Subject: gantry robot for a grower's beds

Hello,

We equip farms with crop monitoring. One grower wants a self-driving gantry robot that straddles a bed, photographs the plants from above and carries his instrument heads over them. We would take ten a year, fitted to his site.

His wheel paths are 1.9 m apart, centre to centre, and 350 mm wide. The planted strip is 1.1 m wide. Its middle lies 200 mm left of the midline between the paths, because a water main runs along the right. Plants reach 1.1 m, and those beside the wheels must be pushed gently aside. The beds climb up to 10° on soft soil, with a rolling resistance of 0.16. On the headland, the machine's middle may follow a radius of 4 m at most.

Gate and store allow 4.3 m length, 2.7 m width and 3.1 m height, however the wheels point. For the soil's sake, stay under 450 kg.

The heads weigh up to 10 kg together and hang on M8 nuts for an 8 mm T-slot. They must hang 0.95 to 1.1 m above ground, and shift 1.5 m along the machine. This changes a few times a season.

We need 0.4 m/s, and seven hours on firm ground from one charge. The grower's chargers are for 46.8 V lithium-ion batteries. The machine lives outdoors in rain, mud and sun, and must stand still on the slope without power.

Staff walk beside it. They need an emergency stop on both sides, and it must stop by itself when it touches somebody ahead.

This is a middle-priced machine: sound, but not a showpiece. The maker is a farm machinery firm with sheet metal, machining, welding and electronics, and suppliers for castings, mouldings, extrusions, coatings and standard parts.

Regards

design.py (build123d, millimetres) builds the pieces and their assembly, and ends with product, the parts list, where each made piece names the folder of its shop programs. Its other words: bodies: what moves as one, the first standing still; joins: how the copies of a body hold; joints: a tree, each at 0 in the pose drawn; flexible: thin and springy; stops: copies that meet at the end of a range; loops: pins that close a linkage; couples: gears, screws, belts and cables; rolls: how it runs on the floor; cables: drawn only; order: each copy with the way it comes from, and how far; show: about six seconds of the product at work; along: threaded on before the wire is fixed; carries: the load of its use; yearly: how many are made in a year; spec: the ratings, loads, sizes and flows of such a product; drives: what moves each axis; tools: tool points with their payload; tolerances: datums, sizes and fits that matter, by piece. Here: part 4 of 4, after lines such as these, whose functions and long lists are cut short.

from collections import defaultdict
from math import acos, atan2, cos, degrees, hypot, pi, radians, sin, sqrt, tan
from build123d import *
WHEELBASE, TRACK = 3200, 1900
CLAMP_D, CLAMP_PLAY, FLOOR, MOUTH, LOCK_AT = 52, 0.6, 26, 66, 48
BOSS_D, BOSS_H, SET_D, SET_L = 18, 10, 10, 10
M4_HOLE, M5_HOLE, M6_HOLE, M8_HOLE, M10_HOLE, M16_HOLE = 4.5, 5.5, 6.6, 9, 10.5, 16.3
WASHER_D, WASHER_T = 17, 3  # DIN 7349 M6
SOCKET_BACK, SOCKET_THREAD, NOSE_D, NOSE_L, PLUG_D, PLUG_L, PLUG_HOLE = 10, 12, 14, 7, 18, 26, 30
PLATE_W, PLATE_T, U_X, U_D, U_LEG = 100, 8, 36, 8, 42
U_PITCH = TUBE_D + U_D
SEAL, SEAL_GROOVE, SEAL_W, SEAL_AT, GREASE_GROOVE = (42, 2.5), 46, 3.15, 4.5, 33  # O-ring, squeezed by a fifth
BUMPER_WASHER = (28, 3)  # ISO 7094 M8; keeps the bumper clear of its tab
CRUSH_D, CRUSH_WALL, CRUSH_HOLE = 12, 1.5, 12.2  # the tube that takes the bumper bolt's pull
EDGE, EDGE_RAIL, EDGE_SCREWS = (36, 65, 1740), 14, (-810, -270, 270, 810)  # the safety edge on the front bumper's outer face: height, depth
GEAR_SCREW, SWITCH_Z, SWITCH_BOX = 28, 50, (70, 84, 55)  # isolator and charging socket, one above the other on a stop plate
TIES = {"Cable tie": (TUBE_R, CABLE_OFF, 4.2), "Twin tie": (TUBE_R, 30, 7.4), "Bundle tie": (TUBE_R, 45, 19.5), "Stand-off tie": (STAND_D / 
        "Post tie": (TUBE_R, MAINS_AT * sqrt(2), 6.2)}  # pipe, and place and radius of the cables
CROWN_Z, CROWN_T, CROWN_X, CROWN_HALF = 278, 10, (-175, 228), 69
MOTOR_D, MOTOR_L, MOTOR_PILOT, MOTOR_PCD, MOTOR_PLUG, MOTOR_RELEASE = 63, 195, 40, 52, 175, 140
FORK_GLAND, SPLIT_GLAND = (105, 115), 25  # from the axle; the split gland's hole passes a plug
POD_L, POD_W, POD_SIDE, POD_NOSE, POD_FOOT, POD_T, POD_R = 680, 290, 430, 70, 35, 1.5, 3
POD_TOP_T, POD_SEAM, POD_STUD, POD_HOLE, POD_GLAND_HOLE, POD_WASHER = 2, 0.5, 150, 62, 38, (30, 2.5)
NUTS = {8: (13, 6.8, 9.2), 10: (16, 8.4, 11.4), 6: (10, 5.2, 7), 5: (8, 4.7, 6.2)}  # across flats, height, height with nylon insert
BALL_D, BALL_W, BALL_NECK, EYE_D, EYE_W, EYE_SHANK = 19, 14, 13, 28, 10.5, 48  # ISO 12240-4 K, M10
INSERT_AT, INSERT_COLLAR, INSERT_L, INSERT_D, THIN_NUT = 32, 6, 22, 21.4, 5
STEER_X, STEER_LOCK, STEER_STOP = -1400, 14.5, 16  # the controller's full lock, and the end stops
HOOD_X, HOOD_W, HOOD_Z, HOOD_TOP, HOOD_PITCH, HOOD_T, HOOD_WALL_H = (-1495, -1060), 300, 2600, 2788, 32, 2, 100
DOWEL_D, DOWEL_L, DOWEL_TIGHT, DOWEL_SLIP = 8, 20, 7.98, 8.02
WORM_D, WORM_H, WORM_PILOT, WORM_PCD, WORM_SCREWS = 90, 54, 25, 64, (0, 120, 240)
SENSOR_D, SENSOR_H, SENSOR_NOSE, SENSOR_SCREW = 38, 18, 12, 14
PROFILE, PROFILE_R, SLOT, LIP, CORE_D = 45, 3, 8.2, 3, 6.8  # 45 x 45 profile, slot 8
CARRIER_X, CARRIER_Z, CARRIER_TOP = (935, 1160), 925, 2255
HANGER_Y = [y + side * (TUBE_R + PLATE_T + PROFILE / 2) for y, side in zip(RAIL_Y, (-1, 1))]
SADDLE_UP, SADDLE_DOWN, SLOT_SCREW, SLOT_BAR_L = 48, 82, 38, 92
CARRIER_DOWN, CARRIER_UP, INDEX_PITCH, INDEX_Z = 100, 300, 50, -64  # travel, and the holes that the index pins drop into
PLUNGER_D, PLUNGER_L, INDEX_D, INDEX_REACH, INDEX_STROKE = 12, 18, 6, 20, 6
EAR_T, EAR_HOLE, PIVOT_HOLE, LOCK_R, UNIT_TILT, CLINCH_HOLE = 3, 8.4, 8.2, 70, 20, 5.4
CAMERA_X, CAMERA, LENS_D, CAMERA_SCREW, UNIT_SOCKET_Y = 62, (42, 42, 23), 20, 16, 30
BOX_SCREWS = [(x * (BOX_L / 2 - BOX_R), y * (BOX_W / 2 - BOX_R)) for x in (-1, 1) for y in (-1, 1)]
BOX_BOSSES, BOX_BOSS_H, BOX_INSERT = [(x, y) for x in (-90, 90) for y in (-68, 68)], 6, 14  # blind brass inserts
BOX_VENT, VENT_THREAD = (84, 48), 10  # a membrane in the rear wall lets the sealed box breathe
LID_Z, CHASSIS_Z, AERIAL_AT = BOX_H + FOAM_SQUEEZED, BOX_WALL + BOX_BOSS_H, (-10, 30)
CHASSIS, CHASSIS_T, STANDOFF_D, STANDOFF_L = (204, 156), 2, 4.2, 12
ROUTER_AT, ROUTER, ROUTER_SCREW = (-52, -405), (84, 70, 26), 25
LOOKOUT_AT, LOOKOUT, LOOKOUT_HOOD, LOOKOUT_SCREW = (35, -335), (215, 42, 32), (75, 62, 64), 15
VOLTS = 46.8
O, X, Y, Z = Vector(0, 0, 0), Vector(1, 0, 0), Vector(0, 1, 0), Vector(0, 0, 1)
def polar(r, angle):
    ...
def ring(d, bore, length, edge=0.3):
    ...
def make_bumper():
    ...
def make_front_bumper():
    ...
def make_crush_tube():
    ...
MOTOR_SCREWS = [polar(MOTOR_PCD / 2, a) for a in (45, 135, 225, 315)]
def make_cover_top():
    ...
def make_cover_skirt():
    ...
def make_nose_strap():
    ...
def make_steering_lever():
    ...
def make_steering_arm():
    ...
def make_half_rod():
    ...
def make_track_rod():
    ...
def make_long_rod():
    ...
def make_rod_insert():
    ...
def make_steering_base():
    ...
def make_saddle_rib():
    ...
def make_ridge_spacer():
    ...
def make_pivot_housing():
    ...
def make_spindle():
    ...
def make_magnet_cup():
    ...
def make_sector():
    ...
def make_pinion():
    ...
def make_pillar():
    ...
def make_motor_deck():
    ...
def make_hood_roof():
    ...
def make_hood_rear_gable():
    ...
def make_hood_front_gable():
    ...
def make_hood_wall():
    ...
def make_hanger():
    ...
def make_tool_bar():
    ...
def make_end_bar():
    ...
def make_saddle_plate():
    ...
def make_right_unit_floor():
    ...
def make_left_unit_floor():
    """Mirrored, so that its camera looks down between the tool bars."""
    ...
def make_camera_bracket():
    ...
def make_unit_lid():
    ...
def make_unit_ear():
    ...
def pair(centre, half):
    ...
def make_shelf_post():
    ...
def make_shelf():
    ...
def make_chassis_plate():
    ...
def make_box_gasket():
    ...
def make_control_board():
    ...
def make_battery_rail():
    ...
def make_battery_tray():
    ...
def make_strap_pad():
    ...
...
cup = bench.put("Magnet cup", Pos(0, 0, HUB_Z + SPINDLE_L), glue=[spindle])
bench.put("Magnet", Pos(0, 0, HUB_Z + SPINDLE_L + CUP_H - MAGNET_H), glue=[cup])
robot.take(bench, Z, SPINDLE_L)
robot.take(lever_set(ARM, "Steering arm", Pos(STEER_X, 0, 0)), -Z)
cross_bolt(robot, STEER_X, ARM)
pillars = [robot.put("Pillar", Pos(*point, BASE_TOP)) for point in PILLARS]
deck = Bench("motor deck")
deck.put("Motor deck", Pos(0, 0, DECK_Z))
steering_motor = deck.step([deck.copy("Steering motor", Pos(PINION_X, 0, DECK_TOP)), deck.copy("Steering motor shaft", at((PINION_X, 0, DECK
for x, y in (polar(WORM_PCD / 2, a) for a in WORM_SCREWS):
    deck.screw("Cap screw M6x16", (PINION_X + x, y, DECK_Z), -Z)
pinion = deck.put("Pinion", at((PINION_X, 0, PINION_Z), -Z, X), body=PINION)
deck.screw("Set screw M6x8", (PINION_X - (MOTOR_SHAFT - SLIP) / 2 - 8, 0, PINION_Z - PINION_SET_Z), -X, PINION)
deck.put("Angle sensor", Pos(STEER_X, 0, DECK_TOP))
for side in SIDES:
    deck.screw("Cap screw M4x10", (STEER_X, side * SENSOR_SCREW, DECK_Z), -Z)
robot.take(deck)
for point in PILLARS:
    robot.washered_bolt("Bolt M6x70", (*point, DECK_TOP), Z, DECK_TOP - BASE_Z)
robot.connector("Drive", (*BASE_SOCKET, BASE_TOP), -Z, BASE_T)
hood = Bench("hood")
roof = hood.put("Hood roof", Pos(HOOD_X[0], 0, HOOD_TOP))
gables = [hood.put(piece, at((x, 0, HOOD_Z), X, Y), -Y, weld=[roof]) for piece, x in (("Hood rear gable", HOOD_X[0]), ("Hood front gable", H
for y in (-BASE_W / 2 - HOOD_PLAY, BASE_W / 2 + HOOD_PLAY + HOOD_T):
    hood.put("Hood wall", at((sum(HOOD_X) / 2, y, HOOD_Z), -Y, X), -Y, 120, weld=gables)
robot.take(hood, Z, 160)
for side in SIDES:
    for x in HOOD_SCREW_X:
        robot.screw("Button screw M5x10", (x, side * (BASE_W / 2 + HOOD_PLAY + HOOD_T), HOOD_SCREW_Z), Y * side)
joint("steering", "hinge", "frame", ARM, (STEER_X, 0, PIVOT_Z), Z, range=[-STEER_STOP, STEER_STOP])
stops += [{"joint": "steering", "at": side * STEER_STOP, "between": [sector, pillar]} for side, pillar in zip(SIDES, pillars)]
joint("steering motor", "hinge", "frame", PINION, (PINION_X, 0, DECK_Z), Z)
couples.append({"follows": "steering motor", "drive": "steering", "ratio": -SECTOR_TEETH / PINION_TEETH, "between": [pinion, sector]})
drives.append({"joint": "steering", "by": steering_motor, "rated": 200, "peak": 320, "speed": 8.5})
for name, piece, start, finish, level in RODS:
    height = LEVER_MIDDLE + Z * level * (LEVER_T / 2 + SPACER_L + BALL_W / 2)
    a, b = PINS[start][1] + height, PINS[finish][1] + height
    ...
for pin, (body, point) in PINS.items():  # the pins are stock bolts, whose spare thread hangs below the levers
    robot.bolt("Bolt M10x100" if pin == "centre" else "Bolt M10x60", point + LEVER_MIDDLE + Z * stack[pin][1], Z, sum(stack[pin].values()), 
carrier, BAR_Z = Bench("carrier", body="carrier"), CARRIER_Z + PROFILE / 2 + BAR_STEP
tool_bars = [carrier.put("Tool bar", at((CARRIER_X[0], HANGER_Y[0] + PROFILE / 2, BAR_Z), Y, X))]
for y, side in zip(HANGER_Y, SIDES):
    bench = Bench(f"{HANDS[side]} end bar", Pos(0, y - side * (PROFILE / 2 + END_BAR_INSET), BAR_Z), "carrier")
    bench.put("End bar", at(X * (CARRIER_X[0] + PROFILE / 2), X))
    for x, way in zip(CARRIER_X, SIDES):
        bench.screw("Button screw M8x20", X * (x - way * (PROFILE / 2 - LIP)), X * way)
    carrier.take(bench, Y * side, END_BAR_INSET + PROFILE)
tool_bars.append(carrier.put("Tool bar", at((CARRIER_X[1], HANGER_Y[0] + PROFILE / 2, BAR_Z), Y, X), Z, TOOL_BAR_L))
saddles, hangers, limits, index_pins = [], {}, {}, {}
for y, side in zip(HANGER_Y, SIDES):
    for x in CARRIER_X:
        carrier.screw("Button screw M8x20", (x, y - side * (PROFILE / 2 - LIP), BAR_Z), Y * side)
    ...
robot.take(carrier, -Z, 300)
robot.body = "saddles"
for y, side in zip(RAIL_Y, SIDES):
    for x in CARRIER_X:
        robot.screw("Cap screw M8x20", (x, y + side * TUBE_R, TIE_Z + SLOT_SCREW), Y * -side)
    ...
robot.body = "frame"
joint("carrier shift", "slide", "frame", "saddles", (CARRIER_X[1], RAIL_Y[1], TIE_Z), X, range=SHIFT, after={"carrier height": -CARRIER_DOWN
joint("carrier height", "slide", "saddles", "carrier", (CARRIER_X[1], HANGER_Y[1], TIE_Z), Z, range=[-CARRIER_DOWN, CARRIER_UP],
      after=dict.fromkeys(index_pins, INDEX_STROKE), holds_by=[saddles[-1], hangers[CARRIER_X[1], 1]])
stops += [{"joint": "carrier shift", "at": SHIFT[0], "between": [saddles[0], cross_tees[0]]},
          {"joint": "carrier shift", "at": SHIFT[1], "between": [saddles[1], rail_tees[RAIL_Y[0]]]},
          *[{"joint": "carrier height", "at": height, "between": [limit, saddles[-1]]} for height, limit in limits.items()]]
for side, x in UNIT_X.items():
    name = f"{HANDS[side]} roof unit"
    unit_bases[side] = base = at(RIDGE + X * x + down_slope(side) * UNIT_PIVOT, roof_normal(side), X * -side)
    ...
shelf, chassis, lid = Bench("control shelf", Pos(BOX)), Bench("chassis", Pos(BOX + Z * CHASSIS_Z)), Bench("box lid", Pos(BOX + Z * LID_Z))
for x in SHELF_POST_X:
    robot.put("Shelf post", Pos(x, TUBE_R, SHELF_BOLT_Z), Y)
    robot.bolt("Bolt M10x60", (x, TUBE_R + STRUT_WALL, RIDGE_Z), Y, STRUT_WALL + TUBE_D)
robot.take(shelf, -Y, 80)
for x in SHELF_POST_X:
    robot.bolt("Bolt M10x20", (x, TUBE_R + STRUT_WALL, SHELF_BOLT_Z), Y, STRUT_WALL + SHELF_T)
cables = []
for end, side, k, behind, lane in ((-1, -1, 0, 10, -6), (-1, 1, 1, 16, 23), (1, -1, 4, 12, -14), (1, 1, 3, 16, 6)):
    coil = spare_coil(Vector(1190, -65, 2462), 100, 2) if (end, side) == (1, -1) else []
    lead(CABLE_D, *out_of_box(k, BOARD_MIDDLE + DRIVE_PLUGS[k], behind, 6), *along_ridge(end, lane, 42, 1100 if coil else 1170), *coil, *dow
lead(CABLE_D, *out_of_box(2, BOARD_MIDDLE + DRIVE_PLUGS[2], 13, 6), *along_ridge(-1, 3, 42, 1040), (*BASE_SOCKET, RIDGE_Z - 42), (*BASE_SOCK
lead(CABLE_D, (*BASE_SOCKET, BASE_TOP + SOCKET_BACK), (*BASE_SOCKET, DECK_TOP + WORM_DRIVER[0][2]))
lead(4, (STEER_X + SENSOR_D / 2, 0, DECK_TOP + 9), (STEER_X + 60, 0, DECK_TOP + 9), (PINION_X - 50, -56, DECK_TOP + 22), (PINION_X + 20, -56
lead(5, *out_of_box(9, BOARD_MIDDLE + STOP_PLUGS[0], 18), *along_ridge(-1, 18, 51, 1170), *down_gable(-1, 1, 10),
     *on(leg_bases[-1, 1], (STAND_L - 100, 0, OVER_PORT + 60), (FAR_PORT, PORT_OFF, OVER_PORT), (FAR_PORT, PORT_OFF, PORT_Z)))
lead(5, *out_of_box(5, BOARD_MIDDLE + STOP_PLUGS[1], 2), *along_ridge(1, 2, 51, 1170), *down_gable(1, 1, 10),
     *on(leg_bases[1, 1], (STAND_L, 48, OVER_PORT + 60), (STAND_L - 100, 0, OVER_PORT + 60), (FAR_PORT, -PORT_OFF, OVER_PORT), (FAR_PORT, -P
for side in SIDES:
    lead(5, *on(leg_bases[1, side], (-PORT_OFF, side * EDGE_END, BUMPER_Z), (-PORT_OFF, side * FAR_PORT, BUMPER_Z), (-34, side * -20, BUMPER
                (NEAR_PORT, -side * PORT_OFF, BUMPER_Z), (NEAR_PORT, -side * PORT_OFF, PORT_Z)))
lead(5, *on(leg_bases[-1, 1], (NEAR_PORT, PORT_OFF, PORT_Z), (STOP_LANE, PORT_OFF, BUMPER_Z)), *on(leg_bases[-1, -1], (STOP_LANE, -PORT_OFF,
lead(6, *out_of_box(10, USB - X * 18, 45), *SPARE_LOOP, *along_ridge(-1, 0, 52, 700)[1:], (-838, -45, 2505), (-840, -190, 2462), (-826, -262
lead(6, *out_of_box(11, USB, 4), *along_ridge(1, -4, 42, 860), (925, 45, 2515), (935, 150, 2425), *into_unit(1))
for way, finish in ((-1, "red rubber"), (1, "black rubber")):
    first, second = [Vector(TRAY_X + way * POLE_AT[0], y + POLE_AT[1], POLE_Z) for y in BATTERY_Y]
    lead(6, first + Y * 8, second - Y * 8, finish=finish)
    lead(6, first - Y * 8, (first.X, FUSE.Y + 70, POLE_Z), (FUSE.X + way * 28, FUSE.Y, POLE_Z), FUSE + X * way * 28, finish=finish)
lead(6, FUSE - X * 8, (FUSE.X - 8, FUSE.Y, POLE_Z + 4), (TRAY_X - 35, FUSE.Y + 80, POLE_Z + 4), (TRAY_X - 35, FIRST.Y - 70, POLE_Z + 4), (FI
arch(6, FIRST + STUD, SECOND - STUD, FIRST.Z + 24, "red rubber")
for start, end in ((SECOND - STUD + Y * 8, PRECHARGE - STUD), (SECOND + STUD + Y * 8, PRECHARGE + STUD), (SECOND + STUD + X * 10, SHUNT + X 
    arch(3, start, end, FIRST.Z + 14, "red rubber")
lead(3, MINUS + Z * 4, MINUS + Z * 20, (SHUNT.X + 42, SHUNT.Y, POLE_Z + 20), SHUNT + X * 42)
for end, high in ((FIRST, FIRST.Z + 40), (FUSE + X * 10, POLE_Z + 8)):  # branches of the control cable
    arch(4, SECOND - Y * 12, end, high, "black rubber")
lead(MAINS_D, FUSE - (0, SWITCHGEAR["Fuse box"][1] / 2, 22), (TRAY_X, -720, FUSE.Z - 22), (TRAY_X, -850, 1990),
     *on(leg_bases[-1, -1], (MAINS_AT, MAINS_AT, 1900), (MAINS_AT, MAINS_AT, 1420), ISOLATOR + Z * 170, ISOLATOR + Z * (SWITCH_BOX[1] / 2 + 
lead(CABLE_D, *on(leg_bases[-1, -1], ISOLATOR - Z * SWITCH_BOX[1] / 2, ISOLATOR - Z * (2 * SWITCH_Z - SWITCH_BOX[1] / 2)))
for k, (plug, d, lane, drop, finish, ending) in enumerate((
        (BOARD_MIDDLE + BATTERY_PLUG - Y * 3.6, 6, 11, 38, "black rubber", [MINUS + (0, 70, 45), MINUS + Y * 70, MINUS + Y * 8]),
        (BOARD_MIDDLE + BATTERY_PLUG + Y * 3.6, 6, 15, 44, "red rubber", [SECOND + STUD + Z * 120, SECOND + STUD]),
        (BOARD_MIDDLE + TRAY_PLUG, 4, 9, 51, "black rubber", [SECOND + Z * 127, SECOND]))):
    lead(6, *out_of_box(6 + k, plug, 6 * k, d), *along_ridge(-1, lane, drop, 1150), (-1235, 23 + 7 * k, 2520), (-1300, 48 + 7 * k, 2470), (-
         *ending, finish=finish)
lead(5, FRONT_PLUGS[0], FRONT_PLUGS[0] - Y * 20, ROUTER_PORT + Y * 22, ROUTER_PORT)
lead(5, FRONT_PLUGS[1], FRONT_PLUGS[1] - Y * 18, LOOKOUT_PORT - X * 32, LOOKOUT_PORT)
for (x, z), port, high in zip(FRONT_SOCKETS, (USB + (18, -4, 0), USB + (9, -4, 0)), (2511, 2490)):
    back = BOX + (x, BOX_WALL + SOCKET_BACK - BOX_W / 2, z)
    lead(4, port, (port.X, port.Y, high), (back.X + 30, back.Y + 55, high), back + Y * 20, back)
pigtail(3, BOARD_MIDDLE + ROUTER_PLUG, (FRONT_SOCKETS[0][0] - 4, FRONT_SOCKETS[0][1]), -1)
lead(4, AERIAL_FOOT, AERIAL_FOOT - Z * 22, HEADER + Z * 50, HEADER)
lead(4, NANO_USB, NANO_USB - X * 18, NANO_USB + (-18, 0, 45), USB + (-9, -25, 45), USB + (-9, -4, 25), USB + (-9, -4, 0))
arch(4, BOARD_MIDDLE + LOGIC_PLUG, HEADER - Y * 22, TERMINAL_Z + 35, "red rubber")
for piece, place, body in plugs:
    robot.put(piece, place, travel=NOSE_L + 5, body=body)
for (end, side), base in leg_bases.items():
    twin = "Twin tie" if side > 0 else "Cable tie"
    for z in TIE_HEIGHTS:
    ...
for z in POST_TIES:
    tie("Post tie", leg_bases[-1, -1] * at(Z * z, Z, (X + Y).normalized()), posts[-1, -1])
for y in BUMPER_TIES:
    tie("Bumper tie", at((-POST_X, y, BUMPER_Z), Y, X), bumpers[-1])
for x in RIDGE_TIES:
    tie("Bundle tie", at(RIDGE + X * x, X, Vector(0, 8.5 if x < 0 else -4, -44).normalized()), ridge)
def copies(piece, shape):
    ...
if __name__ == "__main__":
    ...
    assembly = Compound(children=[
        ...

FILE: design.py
        *copies("Cover top", make_cover_top()),  # Cover top
        *copies("Cover skirt", make_cover_skirt()),  # Cover skirt
        *copies("Nose strap", make_nose_strap()),  # Nose strap
        *copies("Cover washer", ring(POD_WASHER[0], M10_HOLE, POD_WASHER[1], 0)),  # Cover washer
        *copies("Wave washer", ring(20, M10_HOLE, 0.5, 0)),  # Wave washer
        *copies("Wing nut", make_wing_nut()),  # Wing nut
        *copies("Steering lever", make_steering_lever()),  # Steering lever
        *copies("Bumper washer", ring(BUMPER_WASHER[0], M8_HOLE, BUMPER_WASHER[1], 0)),  # Bumper washer
        *copies("Bumper", make_bumper()),  # Bumper
        *copies("Front bumper", make_front_bumper()),  # Front bumper
        *copies("Bumper plug", make_bumper_plug()),  # Bumper plug
        *copies("Safety edge", make_safety_edge()),  # Safety edge
        *copies("Hole plug", make_plug(16, CRUSH_HOLE)),  # Hole plug
        *copies("Crush tube", make_crush_tube()),  # Crush tube
        *copies("Battery rail", make_battery_rail()),  # Battery rail
        *copies("Battery tray", make_battery_tray()),  # Battery tray
        *copies("Side pad", make_side_pad()),  # Side pad
        *copies("Charging socket", make_charging_socket()),  # Charging socket
        *copies("Fuse box", make_switchgear("Fuse box")),  # Fuse box
        *copies("Contactor", make_switchgear("Contactor")),  # Contactor
        *copies("Precharge resistor", make_switchgear("Precharge resistor")),  # Precharge resistor
        *copies("Shunt regulator", make_switchgear("Shunt regulator")),  # Shunt regulator
        *copies("Isolator", make_isolator()),  # Isolator
        *copies("Battery", make_battery()),  # Battery
        *copies("Battery strap", make_battery_strap()),  # Battery strap
        *copies("Strap pad", make_strap_pad()),  # Strap pad
        *copies("Steering base", make_steering_base()),  # Steering base
        *copies("Saddle rib", make_saddle_rib()),  # Saddle rib
        *copies("Pivot housing", make_pivot_housing()),  # Pivot housing
        *copies("Ridge spacer", make_ridge_spacer()),  # Ridge spacer
        *copies("Spindle", make_spindle()),  # Spindle
        *copies("Magnet cup", make_magnet_cup()),  # Magnet cup
        *copies("Magnet", make_magnet()),  # Magnet
        *copies("Dowel", make_dowel()),  # Dowel
        *copies("Steering arm", make_steering_arm()),  # Steering arm
        *copies("Sector", make_sector()),  # Sector
        *copies("Pillar", make_pillar()),  # Pillar
        *copies("Motor deck", make_motor_deck()),  # Motor deck
        *copies("Steering motor", make_steering_motor()),  # Steering motor
        *copies("Steering motor shaft", make_motor_shaft(42, 15)),  # Steering motor shaft
        *copies("Pinion", make_pinion()),  # Pinion
        *copies("Angle sensor", make_angle_sensor()),  # Angle sensor
        *copies("Hood roof", make_hood_roof()),  # Hood roof
        *copies("Hood rear gable", make_hood_rear_gable()),  # Hood rear gable
        *copies("Hood front gable", make_hood_front_gable()),  # Hood front gable
        *copies("Hood wall", make_hood_wall()),  # Hood wall
        *copies("Half rod", make_half_rod()),  # Half rod
        *copies("Rod insert", make_rod_insert()),  # Rod insert
        *copies("Rod end", make_rod_eye()),  # Rod end
        *copies("Rod end ball", make_rod_ball()),  # Rod end ball
        *copies("Long rod", make_long_rod()),  # Long rod
        *copies("Track rod", make_track_rod()),  # Track rod
        *copies("Tool bar", make_tool_bar()),  # Tool bar
        *copies("End bar", make_end_bar()),  # End bar
        *copies("Hanger", make_hanger()),  # Hanger
        *copies("Plunger body", make_plunger_body()),  # Plunger body
        *copies("Index pin", make_index_pin()),  # Index pin
        *copies("Slot bar", make_slot_bar()),  # Slot bar
        *copies("Saddle plate", make_saddle_plate()),  # Saddle plate
        *copies("Profile cap", make_profile_cap()),  # Profile cap
        *copies("Right unit floor", make_right_unit_floor()),  # Right unit floor
        *copies("Left unit floor", make_left_unit_floor()),  # Left unit floor
        *copies("Camera bracket", make_camera_bracket()),  # Camera bracket
        *copies("Unit ear", make_unit_ear()),  # Unit ear
        *copies("Clinch nut", make_clinch_nut()),  # Clinch nut
        *copies("Drive socket", make_socket()),  # Drive socket
        *copies("Power socket", make_socket()),  # Power socket
        *copies("Signal socket", make_socket()),  # Signal socket
        *copies("Drive plug", make_cable_plug()),  # Drive plug
        *copies("Power plug", make_cable_plug()),  # Power plug
        *copies("Signal plug", make_cable_plug()),  # Signal plug
        *copies("Gland nut", make_nut(16, 22, 5)),  # Gland nut
        *copies("Crop camera", make_crop_camera()),  # Crop camera
        *copies("Unit lid", make_unit_lid()),  # Unit lid
        *copies("Shelf", make_shelf()),  # Shelf
        *copies("Control box", make_control_box()),  # Control box
        *copies("Chassis plate", make_chassis_plate()),  # Chassis plate
        *copies("Clinch stand-off", ring(STANDOFF_D, 3, STANDOFF_L, 0)),  # Clinch stand-off
        *copies("Computer stand-off", ring(STANDOFF_D, 2.5, STANDOFF_L, 0)),  # Computer stand-off
        *copies("Control board", make_control_board()),  # Control board
        *copies("Computer", make_computer()),  # Computer
        *copies("Box gasket", make_box_gasket()),  # Box gasket
        *copies("Box lid", make_box_lid()),  # Box lid
        *copies("Box vent", make_box_vent()),  # Box vent
        *copies("Satellite aerial", make_aerial()),  # Satellite aerial
        *copies("Router", make_router()),  # Router
        *copies("Forward camera", make_forward_camera()),  # Forward camera
        *copies("Shelf post", make_shelf_post()),  # Shelf post
        *copies("Cable tie", make_tie("Cable tie")),  # Cable tie
        *copies("Twin tie", make_tie("Twin tie")),  # Twin tie
        *copies("Stand-off tie", make_tie("Stand-off tie")),  # Stand-off tie
        *copies("Bundle tie", make_tie("Bundle tie")),  # Bundle tie
        *copies("Post tie", make_tie("Post tie")),  # Post tie
        *copies("Bumper tie", make_bumper_tie()),  # Bumper tie
        *copies("Thick washer", ring(WASHER_D, 6.4, WASHER_T, 0)),  # Thick washer
        *copies("Bolt M10x100", make_bolt(10, 100)),  # Bolt M10x100
        *copies("Bolt M10x20", make_bolt(10, 20)),  # Bolt M10x20
        *copies("Bolt M10x60", make_bolt(10, 60)),  # Bolt M10x60
        *copies("Bolt M10x70", make_bolt(10, 70)),  # Bolt M10x70
        *copies("Bolt M6x16", make_bolt(6, 16)),  # Bolt M6x16
        *copies("Bolt M6x60", make_bolt(6, 60)),  # Bolt M6x60
        *copies("Bolt M6x70", make_bolt(6, 70)),  # Bolt M6x70
        *copies("Bolt M8x20", make_bolt(8, 20)),  # Bolt M8x20
        *copies("Bolt M8x50", make_bolt(8, 50)),  # Bolt M8x50
        *copies("Bolt M8x60", make_bolt(8, 60)),  # Bolt M8x60
        *copies("Bolt M8x70", make_bolt(8, 70)),  # Bolt M8x70
        *copies("Button screw M4x8", make_button_screw(4, 8)),  # Button screw M4x8
        *copies("Button screw M5x10", make_button_screw(5, 10)),  # Button screw M5x10
        *copies("Button screw M5x8", make_button_screw(5, 8)),  # Button screw M5x8
        *copies("Button screw M8x20", make_button_screw(8, 20)),  # Button screw M8x20
        *copies("Cap screw M10x40", make_cap_screw(10, 40)),  # Cap screw M10x40
        *copies("Cap screw M2.5x8", make_cap_screw(2.5, 8)),  # Cap screw M2.5x8
        *copies("Cap screw M3x8", make_cap_screw(3, 8)),  # Cap screw M3x8
        *copies("Cap screw M4x10", make_cap_screw(4, 10)),  # Cap screw M4x10
        *copies("Cap screw M4x12", make_cap_screw(4, 12)),  # Cap screw M4x12
        *copies("Cap screw M4x35", make_cap_screw(4, 35)),  # Cap screw M4x35
        *copies("Cap screw M4x8", make_cap_screw(4, 8)),  # Cap screw M4x8
        *copies("Cap screw M5x12", make_cap_screw(5, 12)),  # Cap screw M5x12
        *copies("Cap screw M6x12", make_cap_screw(6, 12)),  # Cap screw M6x12
        *copies("Cap screw M6x16", make_cap_screw(6, 16)),  # Cap screw M6x16
        *copies("Cap screw M8x20", make_cap_screw(8, 20)),  # Cap screw M8x20
        *copies("Fitted bolt M10x60", make_fitted_bolt(10, 60)),  # Fitted bolt M10x60
        *copies("Lock nut M10", make_nut(10, *NUTS[10])),  # Lock nut M10
        *copies("Lock nut M6", make_nut(6, *NUTS[6])),  # Lock nut M6
        *copies("Lock nut M8", make_nut(8, *NUTS[8])),  # Lock nut M8
        *copies("Set screw M10x10", make_set_screw(10, 10)),  # Set screw M10x10
        *copies("Set screw M6x8", make_set_screw(6, 8)),  # Set screw M6x8
        *copies("Thin nut M10", make_nut(10, NUTS[10][0], THIN_NUT)),  # Thin nut M10
    ])


def made(material, finish, *names):
    return {name: {"folder": name.lower().replace(" ", "_").replace("-", "_"), "material": material, "finish": finish} for name in names}


def bought(name, finish, material, grams, threads=()):
    return {"bought": name, "finish": finish, "material": material, "grams": grams, **({"threads": list(threads)} if threads else {})}


def thread(d, start, way, length, male=False, pitch=None):
    pitch = pitch or {4: 0.7, 5: 0.8, 6: 1, 8: 1.25, 10: 1.5, 12: 1.5, 14: 1, 16: 1.5, 25: 1.5}[d]
    return {"male": male, "d": d, "pitch": pitch, "from": plain(Vector(start)), "to": plain(Vector(start) + way * length)}


def clamp(kind, name, grams):
    threads = [thread(SET_D, point + way * (gripped(screw) + BOSS_H), -way, BOSS_H - CLAMP_PLAY) for screw, (point, way) in CLAMPS[kind][1].items()]
    return {kind: bought(f"galvanised tube clamp, {name}", GALVANISED, "ductile iron", grams, threads)}


def tapped(d, points, length=12):
    return [thread(d, point, Z, length) for point in points]


STEEL, S355, ALLOY, C45 = "mild steel S235", "structural steel S355", "aluminium 5052-H32", "steel C45"
GALVANISED, SLATE, DARK, BLACK = "zinc steel", "#4a5664 paint", "#262a30 paint", "black plastic"
STANDARDS = {"Bolt": "ISO4017", "Cap screw": "ISO4762", "Button screw": "ISO7380", "Set screw": "ISO4026", "Lock nut": "ISO7040", "Thin nut": "ISO4035"}
# Screws that clamp less than their diameter are bought with a locking patch, which bears being undone and doesn't attack the plastic boxes
PATCHED = dict.fromkeys(("Bolt M8x20", "Button screw M4x8", "Button screw M5x8", "Button screw M5x10", "Button screw M8x20",
                         "Cap screw M2.5x8", "Cap screw M3x8", "Cap screw M4x8", "Cap screw M4x12", "Cap screw M5x12"), " with nylon locking patch DIN 267-28")
WHEEL_MOTOR = "brushless servo gearmotor 48 V 200 W, planetary 40:1, with encoder, RS-485 driver and separately fed 0.8 N m spring brake with latching hand release, IP65"
STEERING_MOTOR = "worm servo gearmotor 48 V 70 W, 30 N m at 10 rpm, with RS-485 driver, IP65"
WHEEL_BEARING = "sealed ball bearing 6004-2RS, 20 x 42 x 12"
WHEEL, ROD_END = "foam-filled wheel 3.00-4, 260 x 85, keyed bore 20", "rod end ISO 12240-4 K M10 male"
STOP, PLUNGER = "emergency stop station IP66, two normally closed contacts 60 V 3 A, two M12 ports", "stainless spring index plunger M12 x 1.5 with long pin 6 and pull knob"
CONNECTORS = {"Drive": "six poles, 63 V 16 A", "Power": "one pole, 63 V 70 A", "Signal": "eight poles, shielded, 63 V 3 A"}

product = {
    "name": "Field gantry crop robot",
    "yearly": 10,
    "pieces": {
        **made(STEEL, GALVANISED, "Upright", "Front upright", "Long rail", "Braced eave rail", "Ridge", "Rafter", "Unit rafter", "Rear tie", "Front tie", "King post",
               "Cross tube", "Carrier rail", "Spacer", "Ridge spacer", "Crush tube", "Motor plate", "Battery rail", "Pillar", "Motor deck", "Axle spacer"),
        **made(S355, SLATE, "Post"),
        **made(STEEL, SLATE, "Stand-off", "Tray stand-off", "Bumper tab", "Stop plate", "Short brace", "Long brace", "Roof brace", "Sleeve",
               "Shelf post", "Shelf", "Cover top", "Cover skirt", "Nose strap", "Crown", "Cheek"),
        **made(S355, "steel", "Kingpin"),
        **made(STEEL, DARK, "Lever hub", "Steering lever", "Bell crank", "Half rod", "Track rod", "Long rod", "Rod insert",
               "Steering base", "Saddle rib", "Pivot housing", "Right unit floor", "Left unit floor", "Camera bracket", "Unit ear", "Battery tray", "Battery strap"),
        **made(S355, "#e8c612 paint", "Bumper", "Front bumper"),
        **made(S355, SLATE, "End plate", "Saddle plate"),
        **made(S355, DARK, "Steering arm"),
        **made(C45, GALVANISED, "Axle", "Wheel sprocket", "Motor sprocket", "Spindle", "Sector", "Pinion"),
        **made("phosphor bronze", "phosphor bronze", "Bush", "Kingpin bush", "Steady bush"),
        **made("stainless steel 303", "stainless steel", "Thrust collar"),
        **made("aluminium 6061-T6", "aluminium", "Locating housing", "Floating housing", "Magnet cup"),
        **made("aluminium 6063-T6", "aluminium", "Hanger", "Tool bar", "End bar"),
        **made(ALLOY, "#5c6066 paint", "Hood roof", "Hood rear gable", "Hood front gable", "Hood wall"),
        **made(ALLOY, "#b4b8b6 paint", "Unit lid"),
        **made(ALLOY, "aluminium", "Chassis plate"),
        **made("foam", "black rubber", "Box gasket", "Strap pad", "Side pad"),
        **made("FR4", "green", "Control board"),
        **clamp("Tee", "short tee 42.4", 380), **clamp("Reducing tee", "reducing tee 42.4 x 33.7", 350), **clamp("Elbow", "90 degree elbow 42.4", 560),
        **clamp("Eaves clamp A", "eaves corner 42.4, right-hand", 950), **clamp("Eaves clamp B", "eaves corner 42.4, left-hand", 950), **clamp("Apex clamp", "ridge end 42.4", 1050),
        **{piece: {"bought": f"{STANDARDS[kind]} {size}" + PATCHED.get(piece, ""), "finish": GALVANISED} for piece in places for kind, _, size in [piece.rpartition(" ")] if kind in STANDARDS},
        "Wing nut": {"bought": "DIN315 M10"},
        "Wave washer": {"bought": "DIN137 M10"},
        "Dowel": {"bought": f"ISO2338 {DOWEL_D}x{DOWEL_L}"},
        "Computer stand-off": {"bought": "STANDOFF M2.5x12"},
        "Clinch nut": {"bought": "CLINCH M4"},
        "Clinch stand-off": {"bought": "STANDOFF M3x12"},
        "Magnet": {"bought": "MAGNET 6x3"},  # magnetised across its diameter
        "Kingpin seal": {"bought": f"ORING {SEAL[0]}x{SEAL[1]}"},
        "Bearing inner ring": bought(WHEEL_BEARING, "steel", "bearing steel 100Cr6", 20),
        "Bearing outer ring": bought(WHEEL_BEARING, "steel", "bearing steel 100Cr6", 49),
        "Gland nut": bought("gland lock nut M16 x 1.5", BLACK, "PA6", 2, [thread(16, O, Z, 5)]),
        "Split gland": bought("split cable gland M25 x 1.5 for finished leads, with an insert for 8 mm cable", BLACK, "PA6", 12, [thread(SPLIT_GLAND, O, -Z, CROWN_T, True)]),
        **{f"{kind} socket": bought(f"keyed panel socket M16, {rating}, IP67", BLACK, "PA6-GF30", 12, [thread(16, O, Z, SOCKET_THREAD, True), thread(NOSE_D, Z * SOCKET_THREAD, Z, NOSE_L, True)])
           for kind, rating in CONNECTORS.items()},
        **{f"{kind} plug": bought(f"keyed cable plug, {rating}, IP67", BLACK, "PA6-GF30", 12, [thread(NOSE_D, O, Z, NOSE_L + 1)]) for kind, rating in CONNECTORS.items()},
        "Grease nipple": bought("grease nipple DIN 71412 A M6", "steel", "stainless steel 303", 3, [thread(6, O, -Z, 5, True)]),
        "Housing circlip": {**bought("stainless circlip DIN 472 42", "steel", "stainless spring steel 301", 6), "flexible": True},
        "Axle circlip": bought("stainless circlip DIN 471 20", "steel", "stainless spring steel 301", 1.5),
        "Thick washer": bought("thick washer DIN 7349 M6", GALVANISED, STEEL, 5),
        "U-bolt": bought("U-bolt M8 for 42.4 pipe", GALVANISED, STEEL, 64, [thread(8, (0, side * U_PITCH / 2, -U_LEG), Z, 25, True) for side in SIDES]),
        "Plunger body": bought(PLUNGER, "steel", "stainless steel 303", 20, [thread(PLUNGER_D, O, -Z, PLATE_T - 0.5, True)]),
        "Index pin": bought(PLUNGER, BLACK, "stainless steel 420", 18),
        "Slot bar": bought("T-slot nut bar with two M8 threads, slot 8", GALVANISED, STEEL, 105, [thread(8, (0, side * SLOT_SCREW, 2), -Z, 10) for side in SIDES]),
        **{kind: bought("UV-proof cable tie 7 x 300", BLACK, "PA6", 2) for kind in (*TIES, "Bumper tie")},
        "Fitted bolt M10x60": bought("fitted bolt DIN 609 M10 x 60, 8.8", GALVANISED, "bolt steel 23MnB4", 54, [thread(10, Z * -60, Z, FITTED_THREAD, True)]),
        "Cover washer": bought("large washer ISO 7093 M10", GALVANISED, STEEL, 12),
        "Profile cap": bought("end cap for 45 x 45 profile", "grey plastic", "PA6", 7),
        "Axle washer": bought("large washer DIN 440 M8", GALVANISED, STEEL, 13),
        "Hub key": bought("parallel key DIN 6885 A 6 x 6 x 50", "steel", C45, 14),
        "Sprocket key": bought("parallel key DIN 6885 A 6 x 6 x 25", "steel", C45, 7),
        "Rafter plug": bought("ribbed tube plug 42.4", "grey plastic", "HDPE", 6),
        "Kingpin cap": bought("push-on tube cap 30 x 66", "#3c4654 plastic", "PVC", 12),
        "Hole plug": bought("ribbed hole plug 12", "#e8c612 plastic", "HDPE", 1),
        "Bumper washer": bought("extra large washer ISO 7094 M8", GALVANISED, STEEL, 13),
        "Bumper plug": bought("ribbed tube plug 40 x 40", BLACK, "HDPE", 8),
        "Rod end": bought(ROD_END, GALVANISED, C45, 55, [thread(10, X * EYE_SHANK, -X, 29, True)]),
        "Rod end ball": bought(ROD_END, "chrome", "bearing steel 100Cr6", 8),
        "Rim": bought(WHEEL, "#9a9ea2 paint", STEEL, 1300),
        "Tyre": bought(WHEEL, "black rubber", "rubber", 1900),
        "Chain": bought("nickel-plated roller chain ISO 606 06B-1, 68 links", "steel", C45, 270),

        "Wheel motor": bought(WHEEL_MOTOR, "black paint", "aluminium A380", 2900, [*[thread(5, point, -Z, 10) for point in MOTOR_SCREWS],
                              thread(NOSE_D, (0, MOTOR_D / 2 + 2, -MOTOR_PLUG), Y, NOSE_L, True)]),
        "Wheel motor shaft": bought(WHEEL_MOTOR, "steel", C45, 70),
        "Steering motor": bought(STEERING_MOTOR, "black paint", "aluminium A380", 2400, tapped(6, [polar(WORM_PCD / 2, a) for a in WORM_SCREWS])),
        "Steering motor shaft": bought(STEERING_MOTOR, "steel", C45, 80),
        "Angle sensor": bought("magnetic absolute angle sensor 5 V, IP67", BLACK, "PBT-GF30", 35, tapped(4, [(0, side * SENSOR_SCREW) for side in SIDES], 8)),
        "Stop station": bought(STOP, "#3c4654 plastic", "PC", 320, tapped(5, STOP_SCREWS)),
        "Stop button": bought(STOP, "#a01e28 plastic", "PC", 30),
        "Safety edge": bought("safety edge 36 x 65 on an aluminium rail with slot nuts, two normally closed chains 60 V 1 A, IP65", "#e8c612 plastic", "TPE", 2100,
                              [thread(5, Z * z, Y, EDGE_RAIL) for z in EDGE_SCREWS]),
        "Battery": bought("lithium-ion battery 46.8 V 30 Ah, 50 A, with protection board, thermistor, handle and terminal boots, IP65", "#c4bebc plastic", "ABS", 6600),
        "Charging socket": bought("enclosed charging socket 60 V 30 A, two poles, with cap, IP66", "#3c4654 plastic", "PC", 160, tapped(5, SWITCH_SCREWS)),
        "Isolator": bought("enclosed lockable isolator switch 60 V 63 A, IP66", "#3c4654 plastic", "PC", 260, tapped(5, SWITCH_SCREWS)),
        **{piece: bought(name, finish, material, grams, tapped(5, pair((0, 0), GEAR_SCREW))) for piece, name, finish, material, grams in (
            ("Fuse box", "sealed junction box with three studs, MIDI fuse 50 A and blade fuse 3 A, 58 V", BLACK, "PA6-GF30", 140),
            ("Contactor", "sealed DC contactor 100 A, coil 48 V 5 W with suppressor, mirror contact, terminal boots", BLACK, "PA6-GF30", 210),
            ("Precharge resistor", "aluminium-clad resistor 47 ohm 50 W", "aluminium", "aluminium 6063-T6", 55),
            ("Shunt regulator", "potted shunt regulator 56 V 50 W, peak 1 kW, with its resistor", "black paint", "aluminium A380", 330))},
        "Control box": bought("IP66 enclosure 240 x 190 x 120 with brass inserts, drilled for glands", "#d6d2bf plastic", "PC", 540,
                              [*[thread(4, (*point, LID_Z), -Z, BOX_INSERT) for point in BOX_SCREWS], *tapped(4, BOX_SCREWS, BOX_INSERT),
                               *[thread(4, (*point, CHASSIS_Z), -Z, BOX_BOSS_H + 1) for point in BOX_BOSSES]]),
        "Box lid": bought("lid for IP66 enclosure 240 x 190, drilled", "#d6d2bf plastic", "PC", 240),
        "Box vent": bought("pressure-equalising membrane vent M16 x 1.5 with sealing ring, IP67", "#d6d2bf plastic", "PA6", 3, [thread(16, O, -Z, VENT_THREAD, True)]),
        "Satellite aerial": bought("helical GNSS antenna with RTK receiver 5 V, M16 stud", "white plastic", "ASA", 60, [thread(16, O, -Z, 10, True)]),
        "Computer": bought("single-board computer 5 V 8 W, 85 x 56, with heat sink", "green plastic", "FR4", 75),
        "Router": bought("outdoor 4G and Wi-Fi router 48 V 4 W, fed over its Ethernet lead, with four whip antennas", "#50545e plastic", "aluminium A380", 290, tapped(5, pair((0, 0), ROUTER_SCREW))),
        "Forward camera": bought("outdoor camera 5 V 2 W, USB, with sun hood", "#46505e paint", "aluminium A380", 520, tapped(5, pair((0, 0), LOOKOUT_SCREW))),
        "Crop camera": bought("colour camera 5 V 1 W, USB, IP67", "black paint", "aluminium A380", 70, tapped(4, pair((0, 0), CAMERA_SCREW))),
    },
    "tolerances": {"together": [["Sector", "Spindle"]]},
    "bodies": bodies,
    "joins": joins,
    "joints": joints,
    "stops": stops,
    "loops": loops,
    "couples": couples,
    "drives": drives,
    "rolls": {"along": [1, 0, 0], "wheels": wheels},
    "tools": [{"on": tool_bars[0], "at": [CARRIER_X[0], sum(HANGER_Y) / 2, BAR_Z - PROFILE / 2], "payload_kg": 10}],
    "carries": [{"on": tool_bars, "newtons": 100}],
    "cables": cables,
    "order": order + robot.steps,
    "show": [{"move": dict.fromkeys(index_pins, INDEX_STROKE), "seconds": 0.2},
             {"move": {"carrier height": -CARRIER_DOWN, "right roof unit tilt": UNIT_TILT / 2, "left roof unit tilt": UNIT_TILT / 2}, "seconds": 0.8},
             {"move": dict.fromkeys(index_pins, 0), "seconds": 0.2},
             {"move": {"carrier shift": -1050}, "seconds": 1.2},
             {"move": {"roll": 1000}, "seconds": 2, "steady": True},
             {"move": {"steering": STEER_LOCK}, "seconds": 0.9},
             {"move": {"steering": -STEER_LOCK}, "seconds": 1.4},
             {"move": {"steering": 0}, "seconds": 0.7},
             {"move": {"roll": 1400}, "seconds": 0.8, "steady": True}],
    "spec": {"size": [WHEELBASE + POD_L, None, HOOD_TOP], "grams": 370000, "volts": VOLTS},
}
